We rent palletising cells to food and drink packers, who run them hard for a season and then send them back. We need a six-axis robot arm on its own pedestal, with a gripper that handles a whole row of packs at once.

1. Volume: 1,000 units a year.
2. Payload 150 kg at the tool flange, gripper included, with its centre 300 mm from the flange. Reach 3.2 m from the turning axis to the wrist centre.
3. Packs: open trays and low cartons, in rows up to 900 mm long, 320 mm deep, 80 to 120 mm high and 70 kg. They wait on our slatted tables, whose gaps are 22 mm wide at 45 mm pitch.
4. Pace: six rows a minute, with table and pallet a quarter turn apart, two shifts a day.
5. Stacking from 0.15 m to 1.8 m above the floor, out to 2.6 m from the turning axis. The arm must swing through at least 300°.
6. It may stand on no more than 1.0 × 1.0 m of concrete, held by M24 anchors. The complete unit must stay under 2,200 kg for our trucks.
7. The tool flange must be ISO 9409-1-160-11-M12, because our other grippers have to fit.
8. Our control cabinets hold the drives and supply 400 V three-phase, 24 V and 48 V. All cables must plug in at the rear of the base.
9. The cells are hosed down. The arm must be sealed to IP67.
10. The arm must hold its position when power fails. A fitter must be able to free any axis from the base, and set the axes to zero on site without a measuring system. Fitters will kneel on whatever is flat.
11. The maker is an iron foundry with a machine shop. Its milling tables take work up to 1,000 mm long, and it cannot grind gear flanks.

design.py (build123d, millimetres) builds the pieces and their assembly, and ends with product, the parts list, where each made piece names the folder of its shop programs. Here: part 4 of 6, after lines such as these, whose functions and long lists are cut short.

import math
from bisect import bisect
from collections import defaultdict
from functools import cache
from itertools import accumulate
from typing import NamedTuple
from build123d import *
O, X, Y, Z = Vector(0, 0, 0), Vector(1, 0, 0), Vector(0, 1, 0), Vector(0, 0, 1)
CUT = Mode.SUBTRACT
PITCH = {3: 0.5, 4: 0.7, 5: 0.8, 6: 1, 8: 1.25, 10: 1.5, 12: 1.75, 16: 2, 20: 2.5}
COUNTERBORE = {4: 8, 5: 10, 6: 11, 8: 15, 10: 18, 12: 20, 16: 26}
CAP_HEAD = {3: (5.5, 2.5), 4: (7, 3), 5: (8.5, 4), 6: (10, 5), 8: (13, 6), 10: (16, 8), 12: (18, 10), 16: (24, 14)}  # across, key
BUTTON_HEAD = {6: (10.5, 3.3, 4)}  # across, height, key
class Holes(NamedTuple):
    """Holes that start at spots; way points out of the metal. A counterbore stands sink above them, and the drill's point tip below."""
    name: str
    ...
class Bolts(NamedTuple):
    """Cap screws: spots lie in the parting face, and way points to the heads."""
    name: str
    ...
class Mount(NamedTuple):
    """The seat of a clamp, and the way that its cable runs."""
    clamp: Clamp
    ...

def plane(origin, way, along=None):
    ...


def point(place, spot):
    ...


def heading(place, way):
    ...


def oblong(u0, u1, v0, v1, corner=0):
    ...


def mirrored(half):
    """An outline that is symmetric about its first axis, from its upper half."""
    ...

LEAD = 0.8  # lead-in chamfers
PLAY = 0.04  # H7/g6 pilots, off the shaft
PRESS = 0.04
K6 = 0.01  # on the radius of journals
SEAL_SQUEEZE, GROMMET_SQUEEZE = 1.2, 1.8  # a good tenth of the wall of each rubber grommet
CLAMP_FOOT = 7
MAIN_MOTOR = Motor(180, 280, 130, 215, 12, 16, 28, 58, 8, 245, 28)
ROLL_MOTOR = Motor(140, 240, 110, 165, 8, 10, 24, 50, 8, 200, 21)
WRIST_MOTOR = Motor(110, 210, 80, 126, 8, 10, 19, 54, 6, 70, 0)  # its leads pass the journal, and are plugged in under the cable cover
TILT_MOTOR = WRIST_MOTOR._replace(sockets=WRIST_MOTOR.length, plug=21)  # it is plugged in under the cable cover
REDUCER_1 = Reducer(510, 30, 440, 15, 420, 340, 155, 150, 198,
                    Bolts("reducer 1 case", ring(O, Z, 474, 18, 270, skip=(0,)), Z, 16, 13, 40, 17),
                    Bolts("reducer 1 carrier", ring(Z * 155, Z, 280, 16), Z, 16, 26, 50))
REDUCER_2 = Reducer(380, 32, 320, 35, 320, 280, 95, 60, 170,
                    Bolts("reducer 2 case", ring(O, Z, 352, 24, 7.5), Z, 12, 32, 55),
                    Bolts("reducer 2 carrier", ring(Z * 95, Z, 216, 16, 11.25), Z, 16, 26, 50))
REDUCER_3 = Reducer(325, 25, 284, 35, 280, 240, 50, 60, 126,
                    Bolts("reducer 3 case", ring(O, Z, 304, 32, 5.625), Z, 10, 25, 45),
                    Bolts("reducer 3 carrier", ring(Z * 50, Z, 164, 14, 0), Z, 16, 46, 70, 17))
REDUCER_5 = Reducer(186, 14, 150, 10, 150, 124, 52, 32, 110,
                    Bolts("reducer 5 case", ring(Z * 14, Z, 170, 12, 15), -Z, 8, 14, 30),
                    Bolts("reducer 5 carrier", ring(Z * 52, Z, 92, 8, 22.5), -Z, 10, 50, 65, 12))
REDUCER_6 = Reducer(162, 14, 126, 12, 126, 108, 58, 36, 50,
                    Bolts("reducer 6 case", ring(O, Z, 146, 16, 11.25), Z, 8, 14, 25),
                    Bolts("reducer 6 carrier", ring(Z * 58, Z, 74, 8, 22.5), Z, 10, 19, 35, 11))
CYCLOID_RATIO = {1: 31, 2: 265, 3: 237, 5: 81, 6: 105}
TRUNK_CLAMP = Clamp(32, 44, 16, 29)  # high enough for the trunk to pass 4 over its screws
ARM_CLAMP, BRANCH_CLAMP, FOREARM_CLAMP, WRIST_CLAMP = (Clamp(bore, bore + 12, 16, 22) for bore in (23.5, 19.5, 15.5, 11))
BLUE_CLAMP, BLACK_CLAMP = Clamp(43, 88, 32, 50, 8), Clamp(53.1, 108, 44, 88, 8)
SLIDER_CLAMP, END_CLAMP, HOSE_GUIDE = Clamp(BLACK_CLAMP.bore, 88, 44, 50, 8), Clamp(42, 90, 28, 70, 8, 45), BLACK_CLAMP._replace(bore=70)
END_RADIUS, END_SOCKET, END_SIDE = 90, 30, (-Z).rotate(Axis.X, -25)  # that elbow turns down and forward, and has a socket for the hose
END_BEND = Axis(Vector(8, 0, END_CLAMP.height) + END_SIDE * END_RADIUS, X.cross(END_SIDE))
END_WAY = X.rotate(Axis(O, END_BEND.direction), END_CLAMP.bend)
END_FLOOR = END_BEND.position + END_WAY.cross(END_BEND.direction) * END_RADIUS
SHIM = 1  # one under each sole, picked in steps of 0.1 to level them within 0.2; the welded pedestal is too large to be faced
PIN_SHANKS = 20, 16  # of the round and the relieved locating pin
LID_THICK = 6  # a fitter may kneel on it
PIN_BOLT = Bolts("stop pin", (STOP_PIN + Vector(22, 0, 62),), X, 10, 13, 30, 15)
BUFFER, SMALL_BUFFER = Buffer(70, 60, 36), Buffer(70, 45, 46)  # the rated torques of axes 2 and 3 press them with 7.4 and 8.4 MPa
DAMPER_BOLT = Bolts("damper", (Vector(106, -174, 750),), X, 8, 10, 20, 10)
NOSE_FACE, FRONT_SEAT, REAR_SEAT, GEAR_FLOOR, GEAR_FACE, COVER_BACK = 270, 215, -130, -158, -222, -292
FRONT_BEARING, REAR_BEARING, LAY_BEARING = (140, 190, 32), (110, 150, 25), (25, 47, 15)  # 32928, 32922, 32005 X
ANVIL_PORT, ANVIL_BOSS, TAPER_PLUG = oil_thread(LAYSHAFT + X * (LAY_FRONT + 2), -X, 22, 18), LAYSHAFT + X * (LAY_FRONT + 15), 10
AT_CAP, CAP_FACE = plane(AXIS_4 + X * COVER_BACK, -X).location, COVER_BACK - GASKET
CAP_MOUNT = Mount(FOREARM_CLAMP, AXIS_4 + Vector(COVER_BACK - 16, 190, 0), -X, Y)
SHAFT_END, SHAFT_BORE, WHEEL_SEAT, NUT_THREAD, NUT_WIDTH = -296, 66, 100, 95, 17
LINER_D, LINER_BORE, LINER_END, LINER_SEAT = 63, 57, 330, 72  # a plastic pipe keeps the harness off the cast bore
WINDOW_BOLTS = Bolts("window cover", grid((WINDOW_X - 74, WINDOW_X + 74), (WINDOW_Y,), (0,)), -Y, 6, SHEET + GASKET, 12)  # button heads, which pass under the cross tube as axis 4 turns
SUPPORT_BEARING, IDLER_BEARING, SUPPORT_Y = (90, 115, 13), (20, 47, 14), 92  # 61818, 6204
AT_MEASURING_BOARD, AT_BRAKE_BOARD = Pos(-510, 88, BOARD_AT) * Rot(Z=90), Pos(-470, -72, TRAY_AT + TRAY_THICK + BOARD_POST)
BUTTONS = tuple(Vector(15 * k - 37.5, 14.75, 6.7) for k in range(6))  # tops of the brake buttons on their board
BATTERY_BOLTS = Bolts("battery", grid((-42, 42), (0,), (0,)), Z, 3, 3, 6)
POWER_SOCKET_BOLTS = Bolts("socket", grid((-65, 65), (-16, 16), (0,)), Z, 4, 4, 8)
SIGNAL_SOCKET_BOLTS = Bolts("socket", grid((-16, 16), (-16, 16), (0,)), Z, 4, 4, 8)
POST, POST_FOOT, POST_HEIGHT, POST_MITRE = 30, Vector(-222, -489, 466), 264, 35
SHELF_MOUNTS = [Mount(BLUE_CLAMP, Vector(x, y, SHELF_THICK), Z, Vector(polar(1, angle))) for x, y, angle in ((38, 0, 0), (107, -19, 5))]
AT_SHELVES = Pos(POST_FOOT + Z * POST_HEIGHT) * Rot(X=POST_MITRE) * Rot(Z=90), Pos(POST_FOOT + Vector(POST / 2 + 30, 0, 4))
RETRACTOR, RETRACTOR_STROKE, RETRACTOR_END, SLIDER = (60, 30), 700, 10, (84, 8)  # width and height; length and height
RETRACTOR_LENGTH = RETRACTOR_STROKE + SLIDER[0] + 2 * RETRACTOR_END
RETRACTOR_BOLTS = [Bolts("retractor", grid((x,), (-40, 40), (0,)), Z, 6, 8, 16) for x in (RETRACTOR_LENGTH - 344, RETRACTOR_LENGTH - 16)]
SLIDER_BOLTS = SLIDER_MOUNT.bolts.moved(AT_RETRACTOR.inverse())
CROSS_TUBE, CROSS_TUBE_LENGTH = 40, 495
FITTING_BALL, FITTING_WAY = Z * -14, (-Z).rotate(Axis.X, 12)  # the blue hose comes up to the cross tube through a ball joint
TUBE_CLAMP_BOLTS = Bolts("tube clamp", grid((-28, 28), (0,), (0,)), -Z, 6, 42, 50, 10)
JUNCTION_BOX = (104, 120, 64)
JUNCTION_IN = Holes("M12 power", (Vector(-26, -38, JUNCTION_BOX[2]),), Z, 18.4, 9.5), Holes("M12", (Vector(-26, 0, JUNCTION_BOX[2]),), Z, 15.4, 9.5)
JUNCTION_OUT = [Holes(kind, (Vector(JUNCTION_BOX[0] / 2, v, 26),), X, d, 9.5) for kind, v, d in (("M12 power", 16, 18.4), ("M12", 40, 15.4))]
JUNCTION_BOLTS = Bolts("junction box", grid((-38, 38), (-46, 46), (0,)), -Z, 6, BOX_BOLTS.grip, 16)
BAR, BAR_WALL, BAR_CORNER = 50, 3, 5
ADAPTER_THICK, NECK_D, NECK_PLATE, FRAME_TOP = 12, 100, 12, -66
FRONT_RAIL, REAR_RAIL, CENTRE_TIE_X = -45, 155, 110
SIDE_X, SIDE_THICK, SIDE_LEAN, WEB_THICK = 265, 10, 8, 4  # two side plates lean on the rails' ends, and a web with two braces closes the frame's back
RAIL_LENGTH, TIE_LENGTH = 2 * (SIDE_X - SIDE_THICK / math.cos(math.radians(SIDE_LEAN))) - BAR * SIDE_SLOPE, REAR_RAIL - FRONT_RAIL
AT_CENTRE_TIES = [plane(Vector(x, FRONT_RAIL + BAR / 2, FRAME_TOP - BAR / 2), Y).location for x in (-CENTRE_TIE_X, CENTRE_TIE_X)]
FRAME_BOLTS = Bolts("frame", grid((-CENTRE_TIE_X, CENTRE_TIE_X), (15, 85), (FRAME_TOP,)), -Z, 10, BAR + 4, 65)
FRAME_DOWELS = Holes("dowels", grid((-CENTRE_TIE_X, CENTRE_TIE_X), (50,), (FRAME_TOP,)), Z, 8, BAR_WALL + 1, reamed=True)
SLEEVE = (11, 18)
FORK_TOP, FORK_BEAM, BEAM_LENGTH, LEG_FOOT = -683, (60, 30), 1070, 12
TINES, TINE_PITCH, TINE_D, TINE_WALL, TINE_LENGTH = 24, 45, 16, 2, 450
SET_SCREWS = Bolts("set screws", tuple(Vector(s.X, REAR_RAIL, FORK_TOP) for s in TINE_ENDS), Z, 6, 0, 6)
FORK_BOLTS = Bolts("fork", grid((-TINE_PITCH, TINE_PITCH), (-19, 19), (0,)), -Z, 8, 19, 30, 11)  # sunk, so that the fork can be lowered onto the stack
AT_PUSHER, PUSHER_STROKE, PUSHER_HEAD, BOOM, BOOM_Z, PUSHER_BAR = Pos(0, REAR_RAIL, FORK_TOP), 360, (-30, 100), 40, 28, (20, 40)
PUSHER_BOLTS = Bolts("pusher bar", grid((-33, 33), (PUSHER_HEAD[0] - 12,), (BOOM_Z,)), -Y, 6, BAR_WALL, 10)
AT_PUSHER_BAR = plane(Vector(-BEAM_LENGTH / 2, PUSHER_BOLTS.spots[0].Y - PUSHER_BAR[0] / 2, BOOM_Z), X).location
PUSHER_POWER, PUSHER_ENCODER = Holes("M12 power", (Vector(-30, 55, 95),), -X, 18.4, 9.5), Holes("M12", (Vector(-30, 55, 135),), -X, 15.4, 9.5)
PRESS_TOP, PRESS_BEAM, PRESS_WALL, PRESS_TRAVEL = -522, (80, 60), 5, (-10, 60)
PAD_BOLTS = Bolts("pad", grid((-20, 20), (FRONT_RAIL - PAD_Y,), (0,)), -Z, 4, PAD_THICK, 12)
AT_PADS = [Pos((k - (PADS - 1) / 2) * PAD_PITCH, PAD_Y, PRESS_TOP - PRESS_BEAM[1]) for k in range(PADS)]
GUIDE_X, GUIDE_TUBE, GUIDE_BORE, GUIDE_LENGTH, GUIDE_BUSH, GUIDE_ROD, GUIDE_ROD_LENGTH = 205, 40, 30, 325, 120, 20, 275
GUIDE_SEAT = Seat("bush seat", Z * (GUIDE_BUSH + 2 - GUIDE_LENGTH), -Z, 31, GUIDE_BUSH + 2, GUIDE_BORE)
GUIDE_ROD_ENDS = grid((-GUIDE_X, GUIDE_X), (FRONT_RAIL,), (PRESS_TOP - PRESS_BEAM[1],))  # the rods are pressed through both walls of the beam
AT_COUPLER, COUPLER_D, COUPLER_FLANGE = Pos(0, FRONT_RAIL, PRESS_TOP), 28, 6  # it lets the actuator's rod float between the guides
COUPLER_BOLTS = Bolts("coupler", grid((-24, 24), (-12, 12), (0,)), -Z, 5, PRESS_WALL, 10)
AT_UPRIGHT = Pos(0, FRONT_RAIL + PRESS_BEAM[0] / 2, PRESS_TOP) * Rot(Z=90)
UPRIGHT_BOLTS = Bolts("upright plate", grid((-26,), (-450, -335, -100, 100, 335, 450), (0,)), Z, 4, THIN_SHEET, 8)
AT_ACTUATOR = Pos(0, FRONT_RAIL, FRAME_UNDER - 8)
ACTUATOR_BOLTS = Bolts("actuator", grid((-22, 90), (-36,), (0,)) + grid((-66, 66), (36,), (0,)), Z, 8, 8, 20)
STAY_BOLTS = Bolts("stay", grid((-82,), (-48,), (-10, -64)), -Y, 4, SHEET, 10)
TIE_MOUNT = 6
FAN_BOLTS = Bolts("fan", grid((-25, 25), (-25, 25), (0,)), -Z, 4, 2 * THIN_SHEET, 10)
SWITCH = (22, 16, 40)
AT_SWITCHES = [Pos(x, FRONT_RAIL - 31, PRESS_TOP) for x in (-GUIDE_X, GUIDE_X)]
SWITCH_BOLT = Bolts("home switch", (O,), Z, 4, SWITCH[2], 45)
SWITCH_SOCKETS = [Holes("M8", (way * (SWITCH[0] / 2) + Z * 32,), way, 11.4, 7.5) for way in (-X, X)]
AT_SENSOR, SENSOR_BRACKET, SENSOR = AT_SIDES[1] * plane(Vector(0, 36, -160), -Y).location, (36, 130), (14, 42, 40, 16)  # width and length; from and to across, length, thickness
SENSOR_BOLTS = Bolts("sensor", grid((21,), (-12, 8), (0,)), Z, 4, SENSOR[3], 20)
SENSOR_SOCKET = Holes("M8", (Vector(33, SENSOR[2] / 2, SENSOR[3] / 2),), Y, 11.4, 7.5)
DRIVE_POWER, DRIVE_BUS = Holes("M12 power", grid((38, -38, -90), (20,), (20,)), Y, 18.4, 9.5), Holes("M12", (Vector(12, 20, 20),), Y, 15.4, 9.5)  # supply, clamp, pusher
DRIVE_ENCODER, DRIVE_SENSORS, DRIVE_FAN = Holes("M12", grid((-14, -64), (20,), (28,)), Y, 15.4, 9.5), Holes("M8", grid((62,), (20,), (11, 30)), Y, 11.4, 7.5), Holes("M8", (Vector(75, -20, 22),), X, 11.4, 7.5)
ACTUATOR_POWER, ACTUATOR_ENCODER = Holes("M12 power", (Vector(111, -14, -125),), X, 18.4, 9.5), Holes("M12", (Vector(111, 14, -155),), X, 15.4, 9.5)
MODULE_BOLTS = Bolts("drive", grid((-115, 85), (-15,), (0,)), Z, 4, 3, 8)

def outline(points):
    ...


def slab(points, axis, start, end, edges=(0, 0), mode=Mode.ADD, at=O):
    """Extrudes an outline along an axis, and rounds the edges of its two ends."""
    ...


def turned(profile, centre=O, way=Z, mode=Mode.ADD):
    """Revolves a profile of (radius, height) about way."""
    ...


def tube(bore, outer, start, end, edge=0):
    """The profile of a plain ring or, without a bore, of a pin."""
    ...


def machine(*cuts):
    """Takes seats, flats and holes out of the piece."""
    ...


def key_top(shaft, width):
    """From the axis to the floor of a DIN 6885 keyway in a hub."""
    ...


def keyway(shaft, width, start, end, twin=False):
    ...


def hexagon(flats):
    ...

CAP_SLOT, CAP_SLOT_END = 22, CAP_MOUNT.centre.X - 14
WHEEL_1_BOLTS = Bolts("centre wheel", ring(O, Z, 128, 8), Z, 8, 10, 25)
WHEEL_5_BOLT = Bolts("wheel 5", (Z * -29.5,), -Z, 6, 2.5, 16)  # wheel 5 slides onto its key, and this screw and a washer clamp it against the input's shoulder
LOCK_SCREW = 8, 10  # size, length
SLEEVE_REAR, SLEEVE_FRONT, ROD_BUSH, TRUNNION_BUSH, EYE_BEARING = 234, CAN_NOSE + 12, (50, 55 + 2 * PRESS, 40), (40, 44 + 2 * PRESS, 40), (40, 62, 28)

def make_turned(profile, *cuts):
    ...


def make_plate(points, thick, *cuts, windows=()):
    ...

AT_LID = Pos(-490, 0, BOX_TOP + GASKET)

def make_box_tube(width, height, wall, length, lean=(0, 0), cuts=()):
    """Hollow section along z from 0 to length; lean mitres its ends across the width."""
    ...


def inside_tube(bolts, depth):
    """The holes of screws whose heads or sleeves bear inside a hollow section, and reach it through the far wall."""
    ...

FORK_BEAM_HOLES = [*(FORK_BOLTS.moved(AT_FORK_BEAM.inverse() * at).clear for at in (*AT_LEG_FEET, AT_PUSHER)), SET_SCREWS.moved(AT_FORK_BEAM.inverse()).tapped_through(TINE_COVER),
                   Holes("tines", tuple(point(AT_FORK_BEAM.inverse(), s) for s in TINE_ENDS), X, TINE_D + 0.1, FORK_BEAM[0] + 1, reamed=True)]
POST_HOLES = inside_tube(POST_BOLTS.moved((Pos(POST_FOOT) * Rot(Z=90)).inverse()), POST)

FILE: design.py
CENTRE_TIE_HOLES = inside_tube(FRAME_BOLTS._replace(spots=FRAME_BOLTS.spots[:2], grip=BAR_WALL).moved(AT_CENTRE_TIES[0].inverse()), BAR)
CENTRE_TIE_DOWEL = FRAME_DOWELS._replace(spots=(point(AT_CENTRE_TIES[0].inverse(), FRAME_DOWELS.spots[0]),), way=-Y)
PUSHER_BAR_HOLES = inside_tube(PUSHER_BOLTS.moved(AT_PUSHER_BAR.inverse()), PUSHER_BAR[0])
AT_PRESS_BEAM = plane(Vector(-BEAM_LENGTH / 2, FRONT_RAIL, PRESS_TOP - PRESS_BEAM[1] / 2), X).location
PRESS_BEAM_HOLES = (Holes("guide rods", tuple(point(AT_PRESS_BEAM.inverse(), s) for s in GUIDE_ROD_ENDS), -Y, GUIDE_ROD - 0.07, PRESS_BEAM[1] + 1, reamed=True),
                    Holes("coupler", ((AT_PRESS_BEAM.inverse() * AT_COUPLER).position,), Y, COUPLER_D + 2, PRESS_WALL + 1), *inside_tube(COUPLER_BOLTS.moved(AT_PRESS_BEAM.inverse() * AT_COUPLER), PRESS_BEAM[1]),
                    *(bolts.moved(AT_PRESS_BEAM.inverse() * at).tapped_through(PRESS_WALL)
                      for bolts, places in ((PAD_BOLTS, AT_PADS), (SWITCH_BOLT, AT_SWITCHES), (UPRIGHT_BOLTS, [AT_UPRIGHT])) for at in places))


def make_hose_post():
    return make_box_tube(POST, POST, 3, POST_HEIGHT, (0, POST_MITRE), POST_HOLES)


def make_cross_tube():
    return make_turned(tube(CROSS_TUBE - 4, CROSS_TUBE, 0, CROSS_TUBE_LENGTH))


def make_liner():
    return make_turned(tube(LINER_BORE, LINER_D, SHAFT_END, LINER_END))


def make_neck():
    return make_turned(tube(NECK_D - 10, NECK_D, FRAME_TOP + NECK_PLATE, -ADAPTER_THICK))


def make_rail():
    return make_box_tube(BAR, BAR, BAR_WALL, RAIL_LENGTH, (SIDE_LEAN, -SIDE_LEAN))


def make_centre_tie():
    return make_box_tube(BAR, BAR, BAR_WALL, TIE_LENGTH - BAR, cuts=(*CENTRE_TIE_HOLES, CENTRE_TIE_DOWEL))


def make_fork_beam():
    return make_plate(oblong(-FORK_BEAM[0] / 2, FORK_BEAM[0] / 2, -FORK_BEAM[1] / 2, FORK_BEAM[1] / 2), BEAM_LENGTH, *FORK_BEAM_HOLES)


def make_pusher_bar():
    return make_box_tube(*PUSHER_BAR, BAR_WALL, BEAM_LENGTH, cuts=PUSHER_BAR_HOLES)


def make_screw_sleeve():
    return make_turned(tube(*SLEEVE, BAR_WALL, FRAME_BOLTS.grip))


def make_tine():
    return make_turned(tube(TINE_D - 2 * TINE_WALL, TINE_D, 0, TINE_LENGTH))


def make_guide_tube():
    return make_turned(tube(GUIDE_BORE, GUIDE_TUBE, -GUIDE_LENGTH, 0), GUIDE_SEAT)


def make_press_beam():
    return make_box_tube(*PRESS_BEAM, PRESS_WALL, BEAM_LENGTH, cuts=PRESS_BEAM_HOLES)


# ---------------------------------------------------------------- bought parts


@cache
def make_screw(size, length):
    head, key = CAP_HEAD[size]
    with BuildPart() as screw:
        turned([(0, -length), (size / 2, -length, -min(0.6, 0.12 * size)), (size / 2, 0), (head / 2, 0), (head / 2, size, -size / 10), (0, size)])
        slab(hexagon(key), Z, 0.45 * size, size, mode=CUT)
    return screw.part


def make_button_screw(size, length):
    head, height, key = BUTTON_HEAD[size]
    with BuildPart() as screw:
        turned([(0, -length), (size / 2, -length, -0.6), (size / 2, 0), (head / 2, 0), (head / 2, 0.15 * height), (0.4 * head, 0.75 * height, head / 2), (0.2 * head, height), (0, height)])
        slab(hexagon(key), Z, 0.35 * height, height, mode=CUT)
    return screw.part


def make_foot_bolt():
    with BuildPart() as bolt:
        turned([(0, -100), (12, -100, -0.6), (12, 0), (0, 0)])
        slab(hexagon(36), Z, 0, 15)
    return bolt.part


def make_foot_nut():
    return make_plate(hexagon(36), 21.5, Holes("thread", (Z * 21.5,), Z, 24, 22))


@cache
def make_ring(bore, outer, width, edge=0):
    return make_turned(tube(bore, outer, 0, width, edge))


def raceway(bore, outer, width, play=0):
    """The inner ring's running face. The floating bearing's outer ring is held by its balls alone, so their groove is drawn."""
    radius = (bore + 0.35 * (outer - bore)) / 2 + play
    groove = [(radius - deep, width / 2 + along) for deep, along in ((0, -3), (1.5, -2), (1.5, 2), (0, 3))]
    return radius, groove if (bore, outer, width) == SUPPORT_BEARING else []


def make_inner_ring(bore, outer, width):
    outside, groove = raceway(bore, outer, width)
    return make_turned([(bore / 2, 0), (outside, 0), *groove, (outside, width), (bore / 2, width)])


def make_outer_ring(bore, outer, width):
    """With its rolling elements."""
    (inside, balls), lip = raceway(bore, outer, width, 0.02), (outer - 0.3 * (outer - bore)) / 2
    return make_turned([(inside, 1), (lip, 1), (lip, 0), (outer / 2, 0, -0.5), (outer / 2, width, -0.5), (lip, width), (lip, width - 1), (inside, width - 1), *reversed(balls)])


@cache
def make_lip_seal(bore, outer, width):
    return make_turned([(bore / 2, 2), (bore / 2 + 3, 2), (bore / 2 + 3, width - 3), (outer / 2 - 3, width - 3), (outer / 2 - 3, 0), (outer / 2 + 0.15, 0, -0.5), (outer / 2 + 0.15, width), (bore / 2 + 1, width), (bore / 2, 5)])


CORD = 2


def o_ring_groove(spigot, way, at=0):
    turned(tube(spigot + 1.4, spigot + 6.6, 0, 0.78 * CORD), Z * at, way, CUT)


@cache
def make_o_ring(spigot):
    with BuildPart() as seal:
        Torus(spigot / 2 + 2, CORD / 2)
    return seal.part


def sockets(*tables):
    """Round sockets: the gap for the plug's sleeve round the insert."""
    for table in tables:
        for spot in table.spots:
            turned(tube(table.d - 5, table.d, -table.depth, 0), spot, table.way, CUT)


def shaft_key(shaft, width, start, end):
    slab(oblong(0, key_top(shaft, width) - 0.3, 0.01 - width / 2, width / 2 - 0.01), Z, start, end)


@cache
def make_stator(motor):
    half, notch, back = motor.square / 2, motor.circle / math.sqrt(8) - 0.75 * motor.screw - 3, -motor.length
    rotor = 0.24 * motor.square

    def cross(out):
        return [(*tuple(point(Rot(Z=90 * k), Vector(u, v)))[:2], r) for k in range(4) for u, v, r in ((out, notch, 3), (notch, notch, 6), (notch, out, 3))]

    with BuildPart() as stator:
        slab(oblong(-half, half, -half, half, 12), Z, -motor.flange, 0)
        slab(cross(half - 3), Z, back + 10, -motor.flange)
        slab(cross(half), Z, back + 15, back + 0.25 * motor.square)  # case of resolver and terminals, and its cover
        slab(cross(half), Z, back, back + 14, (2, 0))
        turned([(0, 0), ((motor.pilot - PLAY) / 2, 0), ((motor.pilot - PLAY) / 2, 4, -LEAD), (0, 4)])
        for way in (X, Y, -X, -Y):
            add(extrude(plane(way * (half - 5), way, Z) * outline(oblong(back + 0.25 * motor.square + 8, -motor.flange - 12, 9 - notch, notch - 9, 4)), 3, dir=way, mode=Mode.PRIVATE), mode=CUT)  # panel between two ribs
            turned(tube(6, 8, back, back + 3), way * (half - 8), Z, CUT)  # screw of the cover
            slab(hexagon(3), Z, back, back + 2, mode=CUT, at=way * (half - 8))
        if not motor.plug:  # screw in the side of the terminal case
            turned(tube(7, 10, half - 2, half), Vector(-20, 0, back + 21), Y, CUT)
            slab(hexagon(3), Y, half - 2, half, mode=CUT, at=Vector(-20, 0, back + 21))
        if motor.out == X:
            slab(oblong(-30, 30, -motor.sockets - 20, -motor.sockets + 20, 6), X, half - 6, motor.power.X)
        turned([(0, back + 8), (26, back + 8), (26, back + 34), (rotor + 6, back + 34), (rotor + 6, back + 70), (12.55, back + 70), (12.55, back + 84), (rotor + 1, back + 84), (rotor + 1, -22), (motor.shaft / 2 + 3.05, -22), (motor.shaft / 2 + 3.05, 5), (0, 5)], mode=CUT)
        o_ring_groove(motor.pilot, -Z)
        machine(motor.bolts.clear)
        if motor.plug:
            sockets(Holes("power", (motor.power,), motor.out, motor.plug + 0.4, 12.5), Holes("signal", (motor.signal,), motor.out, 15.4, 9.5))
    return stator.part


@cache
def make_rotor(motor):
    back, core, r = -motor.length, 0.24 * motor.square, motor.shaft / 2 + K6
    with BuildPart() as rotor:
        turned([(0, back + 12), (12.5, back + 12), (12.5, back + 84.1), (core, back + 84.1), (core, -22.1), (r + 3, -22.1), (r + 3, 8), (r, 8), (r, motor.shaft_length, -LEAD), (0, motor.shaft_length)])
        shaft_key(motor.shaft, motor.key, 0.45 * motor.shaft_length, motor.shaft_length - 2)
    return rotor.part


@cache
def make_brake(motor):
    return make_turned(tube(25.4, 0.48 * motor.square + 12, 38 - motor.length, 70 - motor.length))


@cache
def make_resolver(motor):
    return make_turned(tube(26, 52, 12 - motor.length, 32 - motor.length))


def make_case(reducer):
    """The pin ring, with the outer races of the main bearings and the output seal."""
    r, end, seated = reducer.carrier_d / 2 + 0.03, reducer.out - 12, reducer.case_bolts.way == Z
    with BuildPart() as case:
        turned([(r, -reducer.spigot), ((reducer.spigot_d - PLAY) / 2, -reducer.spigot, -LEAD), ((reducer.spigot_d - PLAY) / 2, 0), (reducer.flange_d / 2, 0), (reducer.flange_d / 2, reducer.flange, -LEAD),
                ((reducer.body_d - PLAY) / 2, reducer.flange), ((reducer.body_d - PLAY) / 2, end, -LEAD), (r, end), (r, end - 8), (r + 4, end - 8), (r + 4, 6 - reducer.spigot), (r, 6 - reducer.spigot)])
        o_ring_groove(reducer.spigot_d, Z if seated else -Z, 0 if seated else reducer.flange)
        machine(reducer.case_bolts.clear)
    return case.part


def make_carrier(reducer):
    """The output, with its cranks and two cycloid discs."""
    r, end, bolts = (reducer.carrier_d - PLAY) / 2, reducer.out - 20.05, reducer.carrier_bolts
    with BuildPart() as carrier:
        turned([(reducer.bore / 2, -reducer.spigot), (r, -reducer.spigot), (r, 6.05 - reducer.spigot), (r + 4, 6.05 - reducer.spigot), (r + 4, end), (r, end), (r, reducer.out, -LEAD), (reducer.bore / 2, reducer.out)])
        turned(tube(0, reducer.bore + 12, 14, 28), mode=CUT)  # room of the input's bearing
        o_ring_groove(reducer.face_seal, -Z, reducer.out)
        machine(bolts.tapped if bolts.way == Z else bolts.clear)
    return carrier.part


def make_input_gear(reducer, motor, distance):
    """In the motor's frame; the reducer's flange lies at distance."""
    r, end, head = motor.shaft / 2, distance + reducer.out - 8, reducer.bore / 2 - 0.5
    with BuildPart() as gear:
        turned([(0, motor.shaft_length + 2), (r, motor.shaft_length + 2), (r, 8, -LEAD), (r + 7, 8), (r + 7, end - 18), (head, end - 18), (head, end), (0, end)])
        keyway(motor.shaft, motor.key, 8, motor.shaft_length)
    return gear.part


def make_centre_gear():
    """Hollow input of reducer 1, in the frame of the centre wheel."""
    r = REDUCER_1.bore / 2 - 0.03
    return make_turned([(48, -90), (r, -90), (r, -48.95), (r + 6, -48.95), (r + 6, -35.05), (r, -35.05), (r, 0), (52 - PLAY / 2, 0), (52 - PLAY / 2, 6, -LEAD), (48, 6)], WHEEL_1_BOLTS.tapped)


def make_input_shaft():
    r, stub, end = REDUCER_5.bore / 2 - 0.03, (WRIST_MOTOR.shaft - PLAY / 2) / 2, WHEEL_5_BOLT.spots[0].Z
    with BuildPart() as shaft:
        turned([(0, end), (stub, end, -LEAD), (stub, -14), (r, -14), (r, 14.05), (r + 6, 14.05), (r + 6, 27.95), (r, 27.95), (r, 44), (0, 44)])
        shaft_key(WRIST_MOTOR.shaft, WRIST_MOTOR.key, end + 1, -15)
        machine(WHEEL_5_BOLT.tapped)
    return shaft.part


def make_key(seat, height):
    return make_plate(oblong(0.01 - seat.length / 2, seat.length / 2 - 0.01, 0.1 - seat.width / 2, seat.width / 2 - 0.1, seat.corner - 0.01), height)


def make_lock_nut():
    with BuildPart() as nut:
        turned([(NUT_THREAD / 2, 0), (62.5, 0, -3), (62.5, NUT_WIDTH, -1), (NUT_THREAD / 2, NUT_WIDTH)])
        with PolarLocations(62.5, 4):
            Box(8, 10, 40, mode=CUT)
    return nut.part


@cache
def make_clamp(clamp):
    side = max(9, 0.22 * clamp.outer)
    with BuildPart() as block:
        slab(oblong(-clamp.span / 2 - 8, clamp.span / 2 + 8, -side, side, 6), Z, 0, CLAMP_FOOT)
        slab(oblong(-clamp.width / 2 + 2, clamp.width / 2 - 2, 1 - side, side - 1), Z, CLAMP_FOOT, clamp.height)
        turned(tube(0, clamp.outer, -clamp.width / 2, clamp.width / 2, clamp.width / 10), Z * clamp.height, X)
        slab(oblong(-clamp.width / 4, clamp.width / 4, -0.56 * clamp.outer, 0.56 * clamp.outer), Z, clamp.height - clamp.outer / 9, clamp.height + clamp.outer / 9)  # hinge and latch
        if clamp.bend:
            start = plane(Vector(END_BEND.position.X, 0, clamp.height), X)
            revolve(start * Face(Wire.make_circle(clamp.bore / 2 + 5)), END_BEND, clamp.bend)
            turned(tube(0, BLACK_CLAMP.bore + 6, -4, END_SOCKET, 2), END_FLOOR, END_WAY)
            revolve(start * Face(Wire.make_circle(clamp.bore / 2)), END_BEND, clamp.bend + 1, mode=CUT)
            turned(tube(0, BLACK_CLAMP.bore, 0, END_SOCKET), END_FLOOR, END_WAY, CUT)
        turned(tube(0, clamp.bore, -1.5 * clamp.width, END_BEND.position.X if clamp.bend else 1.5 * clamp.width), Z * clamp.height, X, CUT)
        if clamp == HOSE_GUIDE:  # its mouths flare
            r, half = clamp.bore / 2, clamp.width / 2
            turned([(0, -half), (r + 12, -half), (r + 3, 8 - half, 12), (r - 1, 0), (r + 3, half - 8, 12), (r + 12, half), (0, half)], Z * clamp.height, X, CUT)
        machine(Mount(clamp, O, Z, X).bolts.clear)
    return block.part


@cache
def make_oil_plug():
    with BuildPart() as plug:
        turned([(0, -12), (8, -12, -0.6), (8, 0), (11, 0), (11, 5, -1), (0, 5)])
        slab(hexagon(8), Z, -2, 5, mode=CUT)
    return plug.part


def make_taper_plug():  # its thread is drawn straight
    with BuildPart() as plug:
        turned(tube(0, 16, -TAPER_PLUG, 0, -0.6))
        slab(hexagon(8), Z, -5, 0, mode=CUT)
    return plug.part


@cache
def make_small_plug():
    with BuildPart() as plug:
        turned([(0, -8), (5, -8, -0.6), (5, 0), (7, 0), (7, 4, -1), (0, 4)])
        slab(hexagon(5), Z, -1, 4, mode=CUT)
    return plug.part


def make_breather():
    with BuildPart() as plug:
        add(make_oil_plug())
        turned(tube(0, 5, -12, 0), mode=CUT)
    return plug.part


def make_tool_dowel():
    """Its head is relieved along y, so that it only clocks the adapter on its pilot"""
    shank, head = (12 + PRESS) / 2, (12 - PLAY / 2) / 2
    with BuildPart() as pin:
        turned([(0, 0), (shank, 0, -LEAD), (shank, ADAPTER_THICK), (head, ADAPTER_THICK), (head, 2 * ADAPTER_THICK, -1.2), (0, 2 * ADAPTER_THICK)])
        for s in (1, -1):
            slab([(-6.2, s * 1.6), (0, s * 5), (6.2, s * 1.6), (6.2, s * 7), (-6.2, s * 7)], Z, ADAPTER_THICK, 2 * ADAPTER_THICK, mode=CUT)
    return pin.part


def make_diamond_pin():
    """Its head is relieved along x, so that it only keeps the foot from turning about the round pin."""
    shank = (PIN_SHANKS[1] + PRESS) / 2
    with BuildPart() as pin:
        turned([(0, -20), (shank, -20, -LEAD), (shank, 0), (10, 0), (10, 22.7, -2), (0, 22.7)])
        for s in (1, -1):
            slab([(s * 2, -10.5), (s * 8, 0), (s * 2, 10.5), (s * 12, 10.5), (s * 12, -10.5)], Z, SHIM, 23, mode=CUT)
    return pin.part


def make_circlip(bore, outer, thick):
    with BuildPart() as clip:
        turned(tube(bore, outer, 0, thick))
        slab(oblong(0, outer, -8, 8), Z, 0, thick, mode=CUT)
    return clip.part


def make_cable_seal(hole, bore, squeeze):
    body, flange = hole.d / 2 + squeeze, hole.d / 2 + 5
    return make_turned([(bore / 2, -hole.depth, 2), (body, -hole.depth, -2), (body, 0), (flange, 0), (flange, 6, 1), (bore / 2, 6, 2)])


def make_cap_grommet():
    """One lip lies under the cap's wall, the other on the rim of its flange."""
    half, inside, outside = CAP_SLOT / 2 + GROMMET_SQUEEZE, 69, 101
    with BuildPart() as grommet:
        slab(mirrored([(CAP_SLOT_END, half + 4, 10), (CAP_FACE, half + 4)]), Y, inside, outside)
        turned(tube(148.6, 195.8, 0, 70), X * COVER_BACK, -X, CUT)
        slab(mirrored([(CAP_SLOT_END - GROMMET_SQUEEZE, half, 10 + GROMMET_SQUEEZE), (CAP_FACE, half)]), Y, inside, outside)
        turned(tube(0, FOREARM_CLAMP.bore, inside, outside), X * CAP_MOUNT.centre.X, Y, CUT)
    return grommet.part


@cache
def make_tine_plug():
    shank = TINE_D / 2 - TINE_WALL + PRESS
    return make_turned([(0, -10), (shank, -10, -LEAD), (shank, 0), (TINE_D / 2, 0), (TINE_D / 2, 6, 5), (0, 6)])


def make_damper():
    with BuildPart() as damper:
        slab(oblong(-24, 24, -24, 24, 5), Z, 0, DAMPER_BOLT.grip + DAMPER_BOLT.sink, (0, 3))
        machine(DAMPER_BOLT._replace(spots=(O,), way=Z).clear)
    return damper.part


def make_tie_mount():
    with BuildPart() as mount:
        slab(oblong(-10, 10, -3, 3), Z, 0, TIE_MOUNT)
        slab(oblong(-5, 5, -4, 4), Z, 0, TIE_MOUNT - 2, mode=CUT)
    return mount.part


@cache
def make_buffer(size):
    with BuildPart() as block:
        slab(oblong(-size.length / 2, size.length / 2, -size.width / 2, size.width / 2, 5), Z, 0, size.height, (0, 2))
        machine(size.bolts.clear)
    return block.part


def make_drain_fitting():
    with BuildPart() as fitting:
        turned([(0, -12), (8, -12, -0.6), (8, 0), (9, 0), (9, 18, 1), (0, 18)])
        slab(hexagon(19), Z, 0, 8)
        turned(tube(0, 8, -12, 18), mode=CUT)
    return fitting.part


def make_drain_cock():
    with BuildPart() as cock:
        turned([(0, -34), (6.5, -34, 1), (6.5, -16), (8, -16, -0.6), (8, 0), (9, 0), (9, 12, 1), (0, 12)])
        slab(hexagon(22), Z, 0, 6)
    return cock.part


@cache
def make_button_cap():
    stem, top = point(AT_LID.inverse() * AT_BRAKE_BOARD, BUTTONS[0]).Z + 0.6, LID_THICK
    return make_turned([(0, stem), (2.5, stem), (2.5, top - 1), (4.5, top - 1), (4.5, -2), (5.3, -2), (6, 0), (5.5, 0), (5.5, top), (7, top), (7, top + 3, 0.5), (5.5, top + 3), (5, top + 0.5), (0, top + 0.5)])


@cache
def make_power_socket():
    with BuildPart() as socket:
        slab(oblong(-70, 70, -22, 22, 4), Z, 0, 4)
        slab(oblong(-58, 58, -18, 18, 5), Z, 4, 28)
        slab(oblong(-55, 55, -14, 14, 4), Z, -16, 0)
        slab(oblong(-54, 54, -14, 14, 3), Z, 12, 28, mode=CUT)
        machine(POWER_SOCKET_BOLTS.clear)
    return socket.part


def make_signal_socket():
    with BuildPart() as socket:
        slab(oblong(-21, 21, -21, 21, 4), Z, 0, 4)
        turned([(0, -12), (11, -12), (11, 0), (11.5, 0), (11.5, 24), (9.5, 24), (9.5, 10), (0, 10)])
        machine(SIGNAL_SOCKET_BOLTS.clear)
    return socket.part


def make_battery():
    with BuildPart() as battery:
        slab(oblong(-48, 48, -10, 10, 4), Z, 0, 3)
        slab(oblong(-32, 32, -18, 18, 4), Z, 0, 22, (0, 3))
        machine(BATTERY_BOLTS.clear)
    return battery.part


def make_hose_fitting():
    with BuildPart() as fitting:
        turned([(0, -34), (31, -34, 14), (31, 0, 6), (26, 4), (26, 20, 2), (0, 20)])
        turned(tube(0, 54, 0, 36, 2), FITTING_BALL, FITTING_WAY)
        turned([(0, -24), (17, -24), (17, 0), (CROSS_TUBE / 2 - 0.05, 0), (CROSS_TUBE / 2 - 0.05, 20), (0, 20)], mode=CUT)
        turned(tube(0, BLUE_CLAMP.bore, 0, 36), FITTING_BALL, FITTING_WAY, CUT)
    return fitting.part


def make_tube_clamp():
    r, height = CROSS_TUBE / 2, TUBE_CLAMP_BOLTS.grip + TUBE_CLAMP_BOLTS.sink
    with BuildPart() as saddle:
        slab(oblong(-37, 37, -24, 24, 5), Z, -height, 0, (3, 0))
        slab([(-r, -2 * r, r), (r, -2 * r, r), (r, 1), (-r, 1)], Y, -25, 25, mode=CUT)
        machine(TUBE_CLAMP_BOLTS.clear)
    return saddle.part


def make_retractor():
    half, height = RETRACTOR[0] / 2, RETRACTOR[1]
    with BuildPart() as rail:
        slab(oblong(-half, half, 0, height, 3), X, 0, RETRACTOR_LENGTH)
        for bolts in RETRACTOR_BOLTS:
            slab(oblong(-12, 12, -half - 20, half + 20, 5), Z, 0, bolts.grip, at=X * bolts.spots[0].X)
        slab(slider_foot(0.04), X, RETRACTOR_END, RETRACTOR_LENGTH - RETRACTOR_END, mode=CUT)
        machine(*(bolts.clear for bolts in RETRACTOR_BOLTS))
    return rail.part


def slider_foot(play=0):
    """The T that runs in the retractor's slot."""
    return [(y, z) for z, y in mirrored([(8 - play, 22 + play), (22 + play, 22 + play), (22 + play, 10 + play), (RETRACTOR[1] + 1, 10 + play)])]


def make_retractor_slider():
    with BuildPart() as slider:
        slab(slider_foot(), X, RETRACTOR_END, RETRACTOR_END + SLIDER[0])
        slab(oblong(-RETRACTOR[0] / 2, RETRACTOR[0] / 2, RETRACTOR[1] + 0.5, RETRACTOR[1] + SLIDER[1], 1), X, RETRACTOR_END, RETRACTOR_END + SLIDER[0])
        machine(SLIDER_BOLTS.tapped)
    return slider.part


def make_screw_cap():
    r = COUNTERBORE[PIN_BOLT.size] / 2 + PRESS
    return make_turned([(0, -3.5), (r, -3.5, -0.5), (r, 0), (16, 0), (16, 3, 2.5), (0, 4)])


def make_edge_bush():
    r = CROSS_TUBE / 2
    return make_turned([(r - 4, -10), (r - 2.05, -10), (r - 2.05, 0), (r, 0), (r, 4, 1.5), (r - 4, 4, 2)])


def make_junction_box():
    u, v, height = JUNCTION_BOX
    with BuildPart() as box:
        slab(oblong(-u / 2, u / 2, -v / 2, v / 2, 7), Z, 0, height - 14)
        slab(oblong(-u / 2 - 1, u / 2 + 1, -v / 2 - 1, v / 2 + 1, 8), Z, height - 14, height, (0, 4))
        machine(JUNCTION_BOLTS.tapped)
        sockets(*JUNCTION_IN, *JUNCTION_OUT)
    return box.part


ACTUATOR_END, ACTUATOR_NUT = PRESS_TOP + COUPLER_FLANGE - AT_ACTUATOR.position.Z, -265
COUPLER_STUD = Bolts("coupler", (Z * ACTUATOR_END,), -Z, 10, 0, 16)

def make_actuator():
    with BuildPart() as case:
        slab(oblong(-82, 114, -45, 45, 6), Z, -20, 0)
        slab(oblong(-43, 113, -42, 42, 6), Z, -72, -20)  # belt case
        slab(oblong(-94, -38, -48, -30, 3), Z, -72, 0)  # lug for the stay
        slab(oblong(-40, 40, -36, 36, 6), Z, ACTUATOR_END + PRESS_TRAVEL[1] + 2, -72)
        slab(oblong(-20, 20, -40, -30), Z, -400, -84, mode=CUT)
        turned([(0, -400), (16.04, -400), (16.04, ACTUATOR_NUT + PRESS_TRAVEL[0]), (24.04, ACTUATOR_NUT + PRESS_TRAVEL[0]), (24.04, ACTUATOR_NUT + 40 + PRESS_TRAVEL[1]), (0, ACTUATOR_NUT + 40 + PRESS_TRAVEL[1])], mode=CUT)
        machine(ACTUATOR_BOLTS.tapped, STAY_BOLTS.tapped)
    return case.part


def make_actuator_rod():
    return make_turned([(0, ACTUATOR_END), (16, ACTUATOR_END), (16, ACTUATOR_NUT), (24, ACTUATOR_NUT), (24, ACTUATOR_NUT + 40), (0, ACTUATOR_NUT + 40)], COUPLER_STUD.tapped)


def make_actuator_motor():
    with BuildPart() as motor:
        slab(oblong(47, 111, -32, 32, -6), Z, -180, -72, (2, 0))
        sockets(ACTUATOR_POWER, ACTUATOR_ENCODER)
    return motor.part


def make_coupler():
    with BuildPart() as coupler:
        top = COUPLER_FLANGE + COUPLER_STUD.length
        turned([(0, -24), (COUPLER_D / 2, -24, -1), (COUPLER_D / 2, 0), (5, 0), (5, top, -0.6), (0, top)])
        slab(oblong(-32, 32, -19, 19, 5), Z, 0, COUPLER_FLANGE)
        machine(COUPLER_BOLTS.tapped)
    return coupler.part


def make_pusher():
    half = BOOM / 2 + 0.04
    with BuildPart() as head:
        slab(oblong(-56, 56, *PUSHER_HEAD, 5), Z, 0, 62, (0, 2))
        slab(oblong(-half, half, -half, half), Y, *PUSHER_HEAD, mode=CUT, at=Z * BOOM_Z)
        machine(FORK_BOLTS.tapped)
    return head.part


def make_pusher_boom():
    half, stop = BOOM / 2, PUSHER_HEAD[1] + PUSHER_STROKE
    with BuildPart() as boom:
        for side, start, end in ((45, PUSHER_BOLTS.spots[0].Y, PUSHER_HEAD[0]), (half, PUSHER_HEAD[0], stop), (half + 8, stop, stop + 10)):
            slab(oblong(-side, side, -half, half, 2), Y, start, end, at=Z * BOOM_Z)
        machine(PUSHER_BOLTS.tapped)
    return boom.part


def make_pusher_motor():
    with BuildPart() as motor:
        slab(oblong(-30, 30, 25, 85, -6), Z, 62, 155, (0, 2))
        sockets(PUSHER_POWER, PUSHER_ENCODER)
    return motor.part


@cache
def make_set_screw(size=SET_SCREWS.size, length=SET_SCREWS.length):
    with BuildPart() as screw:
        turned(tube(0, size, -length, 0, -0.6))
        slab(hexagon(size / 2), Z, -0.4 * size, 0, mode=CUT)
    return screw.part


def make_guide_bush():
    return make_turned([(GUIDE_ROD / 2 + 0.05, -6), (GUIDE_TUBE / 2, -6), (GUIDE_TUBE / 2, 0), (GUIDE_SEAT.d / 2 + PRESS, 0), (GUIDE_SEAT.d / 2 + PRESS, GUIDE_BUSH, -1), (GUIDE_ROD / 2 + 0.05, GUIDE_BUSH)])


def make_servo_drive():
    with BuildPart() as drive:
        slab(oblong(-122, 92, -30, 0, 4), Z, 0, 3)
        slab(oblong(-105, 75, -52, 20, 3), Z, 0, 40)
        machine(MODULE_BOLTS.clear)
        sockets(DRIVE_POWER, DRIVE_BUS, DRIVE_ENCODER, DRIVE_SENSORS, DRIVE_FAN)
    return drive.part


def make_home_switch():
    with BuildPart() as switch:
        slab(oblong(-SWITCH[0] / 2, SWITCH[0] / 2, -SWITCH[1] / 2, SWITCH[1] / 2, 1.5), Z, 0, SWITCH[2])
        machine(SWITCH_BOLT.clear)
        sockets(*SWITCH_SOCKETS)
    return switch.part


def make_carton_sensor():
    start, end, length, thick = SENSOR
    with BuildPart() as sensor:
        slab(oblong(start, end, -length / 2, length / 2, 2), Z, 0, thick, (0, 1))
        turned(tube(0, 12, 0, 4), Vector(SENSOR_SOCKET.spots[0].X, -length / 2, thick / 2), -Y)  # lens
        machine(SENSOR_BOLTS.clear)
        sockets(SENSOR_SOCKET)
    return sensor.part


def make_fan():
    with BuildPart() as fan:
        slab(oblong(-30, 30, -30, 30, 4), Z, 0, 25)
        turned(tube(26, 57, -1, 26), mode=CUT)
        with Locations((0, 0, 12.5)), PolarLocations(20, 7):
            Box(19, 1.5, 20, rotation=(40, 0, 0))
        machine(FAN_BOLTS.tapped)
    return fan.part


# ---------------------------------------------------------------- parts list

WHITE, GREY, BLACK, IRON, LIGHT, S235, INOX, GEAR_STEEL, SHAFT_STEEL = "#eeeef0 paint", "#77797a paint", "black paint", "ductile iron", "aluminium A356", "mild steel S235", "stainless steel 304", "case-hardening steel 16MnCr5", "alloy steel 42CrMo4"
MADE = [
    (IRON, WHITE, "Foot, Frame, Lower arm, Balancer housing, Elbow housing, Forearm shaft, Forearm extension, Wrist fork, Tilt housing, Rod eye, Trunnion bracket"),
    (LIGHT, WHITE, "Elbow cover, Cable cap, Wrist gear cover, Wrist cable cover"),
    (S235, GREY, "Floor plate, Column half, Gusset, Corner rib, Top plate"),
    (S235, WHITE, "Connector plate, Board cover, Button guard, Gland plate, Gland shelf, End plate"),
    (S235, BLACK, "Window cover, Box bracket, Retractor bearer"),
    (S235, "zinc steel", "Board tray, Board post, Pin keeper, Cable tube, Clamp arm"),
    (GEAR_STEEL, "steel", "Centre wheel, Pinion 1, Pinion 4, Lay wheel, Layshaft, Roll wheel, Pinion 5, Idler, Wheel 5"),
    (SHAFT_STEEL, "steel", "Lay sleeve, Idler axle, Wrist journal, Balancer rod, Piston, Trunnion, Eye pin, Eye spacer"),
    (SHAFT_STEEL, WHITE, "Guide sleeve, Stop pin"),
    (SHAFT_STEEL, "blackened steel", "Turning disc, Tine"),
    (INOX, "stainless steel", "Foot shim, Hose post, Upper shelf, Lower shelf, Hose bracket, Cross tube, Adapter, Neck, Neck plate, Rail, Centre tie, Rail strap, Side plate, Leg foot, Frame web, Sensor bracket, Screw sleeve"),
    (INOX, "stainless steel", "Guide tube, Actuator plate, Outrigger, Outrigger stay, Upright plate, Back plate, Hood, Hood front, Hood rear, Fan guard"),
    ("aluminium 6061-T6", "aluminium", "Fork beam, Press beam, Pusher bar"),
    ("hardened shaft steel", "chrome", "Guide rod"),
    ("aluminium 5052-H32", "#8c2f38 paint", "Pad"),
    ("spring steel", "black paint", "Outer spring, Middle spring, Inner spring"),
    ("foam", "black foam", "Pad foam"),
    ("PVC", "grey plastic", "Liner, Liner bush"),
    ("rubber NBR", "black rubber", "Plate gasket, Cover gasket, Gland gasket, Cap gasket, Window gasket, Gear cover gasket, Cable cover gasket"),
    ("FR4", "green paint", "Measuring board, Brake board")]
PIECES = {name: {"folder": name.lower().replace(" ", "_"), "material": material, "finish": finish} for material, finish, names in MADE for name in names.split(", ")}


def bought(name, what, finish="steel", grams=0, *tapped, **more):
    PIECES[name] = {"bought": what, "finish": finish, **({"grams": grams} if grams else {}), **more}
    if any(tapped):
        PIECES[name]["threads"] = [{"male": False, "d": bolts.size, "pitch": PITCH[bolts.size], "from": s, "to": s - bolts.way * bolts.tapped.reach} for bolts in tapped for s in bolts.spots]


MOTORS = {MAIN_MOTOR: ("Main", "5.5 kW, 26 Nm at 2000 rpm, 78 Nm peak, 4000 rpm at most, 12 A", 25), ROLL_MOTOR: ("Roll", "3.8 kW, 18 Nm at 2000 rpm, 54 Nm peak, 3000 rpm at most, 8 A", 16), WRIST_MOTOR: ("Wrist", "2.2 kW, 7 Nm at 3000 rpm, 21 Nm peak, 4500 rpm at most, 5 A, potted leads", 9),
          TILT_MOTOR: ("Tilt", "2.2 kW, 7 Nm at 3000 rpm, 21 Nm peak, 4500 rpm at most, 5 A, sockets on the rear cover", 9)}
for kind, rating, kilograms in MOTORS.values():
    for member, look, share in (("stator", WHITE, 683), ("rotor", "steel", 260), ("brake", "blackened steel", 50), ("resolver", "copper", 7)):
        bought(f"{kind} {member}", f"AC servo motor 400 V {rating}, with 24 V brake, resolver and thermistor", look, kilograms * share)
for number, unit, rating, grams in ((1, REDUCER_1, "hollow, 4900 Nm", (66000, 83000, 6000)), (2, REDUCER_2, "6000 Nm", (20000, 37000, 1500)), (3, REDUCER_3, "4900 Nm at 15 rpm and 5500 Nm at 10 rpm", (15000, 25000, 2200)),
                                    (5, REDUCER_5, "1200 Nm", (3400, 5200, 400)), (6, REDUCER_6, "600 Nm", (2200, 4000, 400))):
    what = f"cycloidal reducer {CYCLOID_RATIO[number]}:1, {rating}, with main bearings and output seal"
    bought(f"Reducer {number} case", what, "steel" if number == 2 else WHITE, grams[0])
    bought(f"Reducer {number} carrier", what, "steel", grams[1], unit.carrier_bolts if unit.carrier_bolts.way == Z else None)
    bought(f"Reducer {number} input", what, "steel", grams[2], {1: WHEEL_1_BOLTS, 5: WHEEL_5_BOLT}.get(number))
BEARINGS = {FRONT_BEARING: ("Front bearing", "taper roller bearing 32928"), REAR_BEARING: ("Rear bearing", "taper roller bearing 32922"), LAY_BEARING: ("Lay bearing", "taper roller bearing 32005 X"),
            IDLER_BEARING: ("Idler bearing", "deep groove ball bearing 6204"), SUPPORT_BEARING: ("Support bearing", "sealed ball bearing 61818"), EYE_BEARING: ("Eye bearing", "spherical plain bearing GE40 UK-2RS, PTFE lined and sealed, needs no grease")}
for kind, what in BEARINGS.values():
    bought(f"{kind} inner", what)
    bought(f"{kind} outer", what)
CLAMPS = {TRUNK_CLAMP: "Trunk clamp", ARM_CLAMP: "Arm clamp", BRANCH_CLAMP: "Branch clamp", FOREARM_CLAMP: "Forearm clamp", WRIST_CLAMP: "Wrist clamp", BLUE_CLAMP: "Hose clamp", BLACK_CLAMP: "Large hose clamp", SLIDER_CLAMP: "Slider clamp",
          END_CLAMP: "Hose end", HOSE_GUIDE: "Hose guide"}
for size, kind in CLAMPS.items():
    bought(kind, f"hinged {'sliding hose guide' if size == HOSE_GUIDE else 'conduit holder with 45 degree elbow' if size.bend else 'cable clamp'} {size.bore} mm on a foot", "black plastic", material="PA6")
bought("Foot bolt", "ISO4017 M24x100", "blackened steel")
bought("Foot washer", "ISO7089 M24")
bought("Foot nut", "ISO4032 M24")
bought("Guide pin", "ISO2338 20x40")  # all dowels are m6 in H7 holes, and are drawn at their nominal size
bought("Diamond pin", "relieved locating pin 20 with shoulder and 16 shank, hardened and ground")
bought("Tool dowel", "relieved locating pin 12 x 24, hardened and ground")
bought("Standoff", "STANDOFF M3x10")
bought("Idler washer", "large washer ISO 7093 8.4 x 24 x 2")
bought("Wheel washer", "extra large washer ISO 7094 6.6 x 22 x 2")
bought("Roll key", "parallel key DIN 6885 A 28 x 16 x 56")
bought("Lay key", "parallel key DIN 6885 A 8 x 7 x 32")
bought("Lay shim", "shim ring 39 x 46.8 x 1")
bought("Roll shim", "shim ring 110.2 x 124 x 1")
bought("Tail bearing", "needle roller bearing NK 17/16")
bought("Eye circlip", "circlip DIN 472 62 x 2", "blackened steel")
bought("Idler circlip", "circlip DIN 472 47 x 1.75", "blackened steel")
bought("Cover dowel", "ISO2338 6x16")
bought("Lock nut", "lock nut KMK19 M95x2 with locking screw", threads=[{"male": False, "d": NUT_THREAD, "pitch": 2, "from": O, "to": Z * NUT_WIDTH}])
# a seal's lip is drawn as it lies on its shaft, without its garter spring
bought("Small seal", "radial lip seal 90 x 110 x 12 FKM", "black rubber", material="rubber FKM")
bought("Front seal", "radial lip seal 180 x 210 x 15 FKM", "black rubber", material="rubber FKM")
bought("Rod wiper", "press-in rod wiper 50 x 60 x 7 NBR", "black rubber", material="rubber NBR")
bought("Rod bush", "wrapped bush 50 x 55 x 40, PTFE lined", "bronze")
bought("Trunnion bush", "wrapped bush 40 x 44 x 40, PTFE lined", "bronze")
bought("Guide bush", "flanged linear plain bearing 20 x 31 x 120, aluminium shell with polymer liner", "aluminium", 150)
for kind, what, look, reach in (("Oil plug", "magnetic oil plug", WHITE, 12), ("Well plug", "screw plug", "blackened steel", 12), ("Breather", "breather plug with filter,", "nickel", 12),
                                ("Drain fitting", "push-in fitting for 10 mm hose", "nickel", 12), ("Drain cock", "capped oil drain cock", "nickel", 16)):
    bought(kind, f"{what} M16x1.5 with seal", look, threads=[{"male": True, "d": 16, "pitch": 1.5, "from": O, "to": Z * -reach}])
for kind, size, grams in (("Buffer", BUFFER, 340), ("Small buffer", SMALL_BUFFER, 290)):
    bought(kind, "stop buffer {} x {} x {}, polyurethane 95 Shore A on a steel plate".format(*size), "light grey plastic", grams)
bought("Taper plug", "hexagon socket pipe plug DIN 906 M16x1.5", "blackened steel", threads=[{"male": True, "d": 16, "pitch": 1.5, "from": O, "to": Z * -TAPER_PLUG}])
bought("Small plug", "screw plug M10x1 with seal", WHITE, threads=[{"male": True, "d": 10, "pitch": 1, "from": O, "to": Z * -8}])
bought("Damper", "stop buffer 48 x 48 x 20 on a steel insert", "black rubber", 110)
bought("Trunk seal", "split cable grommet with sealing gel, IP67, for a 52 hole", "black rubber", material="rubber EPDM")
bought("Journal seal", "split cable grommet with sealing gel, IP67, for a 32 hole and an 11 bundle", "black rubber", material="rubber EPDM")
bought("Cap grommet", "split cable grommet with sealing gel, IP67, for a 22 slot", "black rubber", material="rubber EPDM")
bought("End cap", "gearbox sealing cap 40 x 7 NBR", "black rubber", material="rubber NBR")
bought("Button cap", "push-button sealing cap with guard rim for an 11 mm hole", "black rubber", material="silicone")
bought("Edge bush", "edge protection grommet for a 40 x 2 tube", "black rubber", material="rubber EPDM")
bought("Power socket", "heavy-duty bulkhead connector, 32 poles 16 A 500 V and earth, with coding pins", "grey paint", 260)
bought("Signal socket", "M23 flange connector, 8 poles", "nickel", 60)
bought("Battery", "lithium backup battery pack 7.2 V with fuse and leads", "black plastic", 70)
bought("Hose fitting", "split conduit clamp 43 mm with ball joint, for a 40 tube", "black plastic", material="PA6")
bought("Tube clamp", "saddle clamp for a 40 tube", "black plastic", material="PA6")
for member, weight, *holes in (("Retractor", 3000), ("Retractor slider", 250, SLIDER_BOLTS)):
    bought(member, f"hose retractor, linear slide with {RETRACTOR_STROKE} stroke and enclosed return spring, 40 to 90 N", "aluminium", weight, *holes)
bought("Screw cap", "domed cover plug 32 for an 18 hole", "white plastic", material="HDPE")
bought("Junction box", "junction box 120 x 104 x 64 IP67 with M12 sockets", "black plastic", 600, JUNCTION_BOLTS)
for member, look, weight, *holes in (("Actuator", "aluminium", 4200, ACTUATOR_BOLTS, STAY_BOLTS), ("Actuator rod", "steel", 900, COUPLER_STUD), ("Actuator motor", "black paint", 1600)):
    bought(member, "electric cylinder with ball screw, 70 stroke, 1500 N, and 48 V 200 W servo motor with brake", look, weight, *holes)
for member, look, weight, *holes in (("Pusher", "aluminium", 1200, FORK_BOLTS), ("Pusher boom", "aluminium", 1400, PUSHER_BOLTS), ("Pusher motor", "black paint", 1100)):
    bought(member, f"cantilever axis with rack and ball guide, {PUSHER_STROKE} stroke, 400 N, and 48 V 150 W geared servo motor with absolute encoder", look, weight, *holes)
bought("Coupler", "flanged floating rod coupler M10, 1 mm and 5 degrees of play", "steel", 180, COUPLER_BOLTS)
PIECES["Coupler"]["threads"].append({"male": True, "d": 10, "pitch": PITCH[10], "from": Z * COUPLER_FLANGE, "to": Z * (COUPLER_FLANGE + COUPLER_STUD.length)})
bought("Tine plug", "domed ribbed end plug for a 16 x 2 tube", "black plastic", material="HDPE")  # drawn with its ribs laid flat
bought("Button screw", f"ISO7380 M{WINDOW_BOLTS.size}x{WINDOW_BOLTS.length}", "blackened steel")
bought("Set screw", "ISO4026 M6x6")
bought("Locking screw", "ISO4026 M{}x{}".format(*LOCK_SCREW))
bought("Tie mount", "weld-on cable tie mount 20 x 6 x 6", "stainless steel", material=INOX)
bought("Frame dowel", "ISO2338 8x20")
bought("Flange dowel", "ISO2338 8x24")
bought("Servo drive", "two-axis servo drive 48 V 8 A with fieldbus, two-channel safe torque off and three sensor inputs", "grey plastic", 600)
bought("Home switch", "inductive proximity switch 48 V, 8 mm range, with two M8 sockets", "white plastic", 30)
bought("Carton sensor", "diffuse light sensor 48 V, 600 mm range, with M8 socket", "black plastic", 40)
bought("Fan", "fan 60 x 25, 48 V 2 W", "black plastic", 60, FAN_BOLTS)

# ---------------------------------------------------------------- copies, with their bodies and their steps of assembly

COUNT, BODIES, STEPS, JOINS = defaultdict(int), defaultdict(list), defaultdict(list), []


class Bench(NamedTuple):
    """Where copies are fitted: the sub-assembly, the link whose frame places them, and the body that they move with."""
    group: str
    link: Location
    body: str

    def put(self, name, part, places=Location(), way=None, travel=60, join=None, body=None, along=False, apart=False, **more):
        """Places copies. join: (how, to what, ...); along: in the step before; apart: each in a step of its own, with way in its own frame."""
        copies = []
        for place in places if isinstance(places, (list, tuple)) else [places]:
            COUNT[name] += 1
            copy = f"{name}-{COUNT[name]}"
            BODIES[body or self.body].append(copy)
            JOINS.extend([copy, other if "-" in other[-3:] else f"{other}-{COUNT[other]}", join[0]] for other in (join or ())[1:])
            if along or copies and not apart:
                STEPS[self.group][-1]["put"].append(copy)
            else:
                STEPS[self.group].append({"put": [copy], **({"from": heading(self.link * place if apart else self.link, way), "travel": travel} if way is not None else {}), **more})
            copies.append(self.link * place * part)
        return copies

    def take(self, other, way, travel, offset=None):
        """Fits a sub-assembly that was built aside; with an offset it comes in beside its place."""
        route = {"from": heading(self.link, way), "travel": travel} if offset is None else {"path": [heading(self.link, move) for move in (offset, way * travel)]}
        STEPS[self.group] += [{"group": other.group, "steps": STEPS[other.group]}, {"put": ["@" + other.group], **route}]
        return self

    def screws(self, bolts, place=Location(), body=None, apart=False, clear=2, **route):
        # class 12.9 with locking compound, which also seals the screws that pass into a gearbox; it is listed as no join
        name, bolts = f"Screw M{bolts.size}x{bolts.length}", bolts.moved(place)
        bought(name, f"ISO4762 M{bolts.size}x{bolts.length}", "blackened steel")
        return self.put(name, make_screw(bolts.size, bolts.length), [plane(s, bolts.way).location for s in bolts.clear.spots], None if route else Z if apart else bolts.way, bolts.length + bolts.sink + clear, body=body, apart=apart, **route)

    def clamps(self, *mounts):
        return self.put(CLAMPS[mounts[0].clamp], make_clamp(mounts[0].clamp), [plane(m.seat, m.way, m.along).location for m in mounts], Z, 20, apart=True)

    def clamp_screws(self, *mounts):
        return [screw for mount in mounts for screw in self.screws(mount.bolts, apart=True)]

    def o_ring(self, spigot, place, side, body=None):
        """Lays the O-ring of a flange in its groove, on the given side of the flange's face."""
        name = f"O ring {spigot + 2}"
        bought(name, f"ORING {spigot + 2}x{CORD}", "black rubber", material="rubber FKM")
        return self.put(name, make_o_ring(spigot), place * Pos(0, 0, side * 0.39 * CORD), Z * -side, 150, body=body, apart=True)

    def face_ring(self, reducer, place, body):
        return self.o_ring(reducer.face_seal, place * Pos(0, 0, reducer.out), -1, body)

    def inner(self, size, place, way, travel=60, **more):
        return self.put(BEARINGS[size][0] + " inner", make_inner_ring(*size), place, way, travel, **more)

    def outer(self, size, place, **more):
        return self.put(BEARINGS[size][0] + " outer", make_outer_ring(*size), place, along=True, **more)


def on(spot, way, along=None):
    return plane(spot, way, along).location


POST_MOUNTS = [Mount(BLUE_CLAMP, point(at, mount.seat), heading(at, Z), heading(at, mount.along)) for at, mount in zip(AT_SHELVES, SHELF_MOUNTS)]
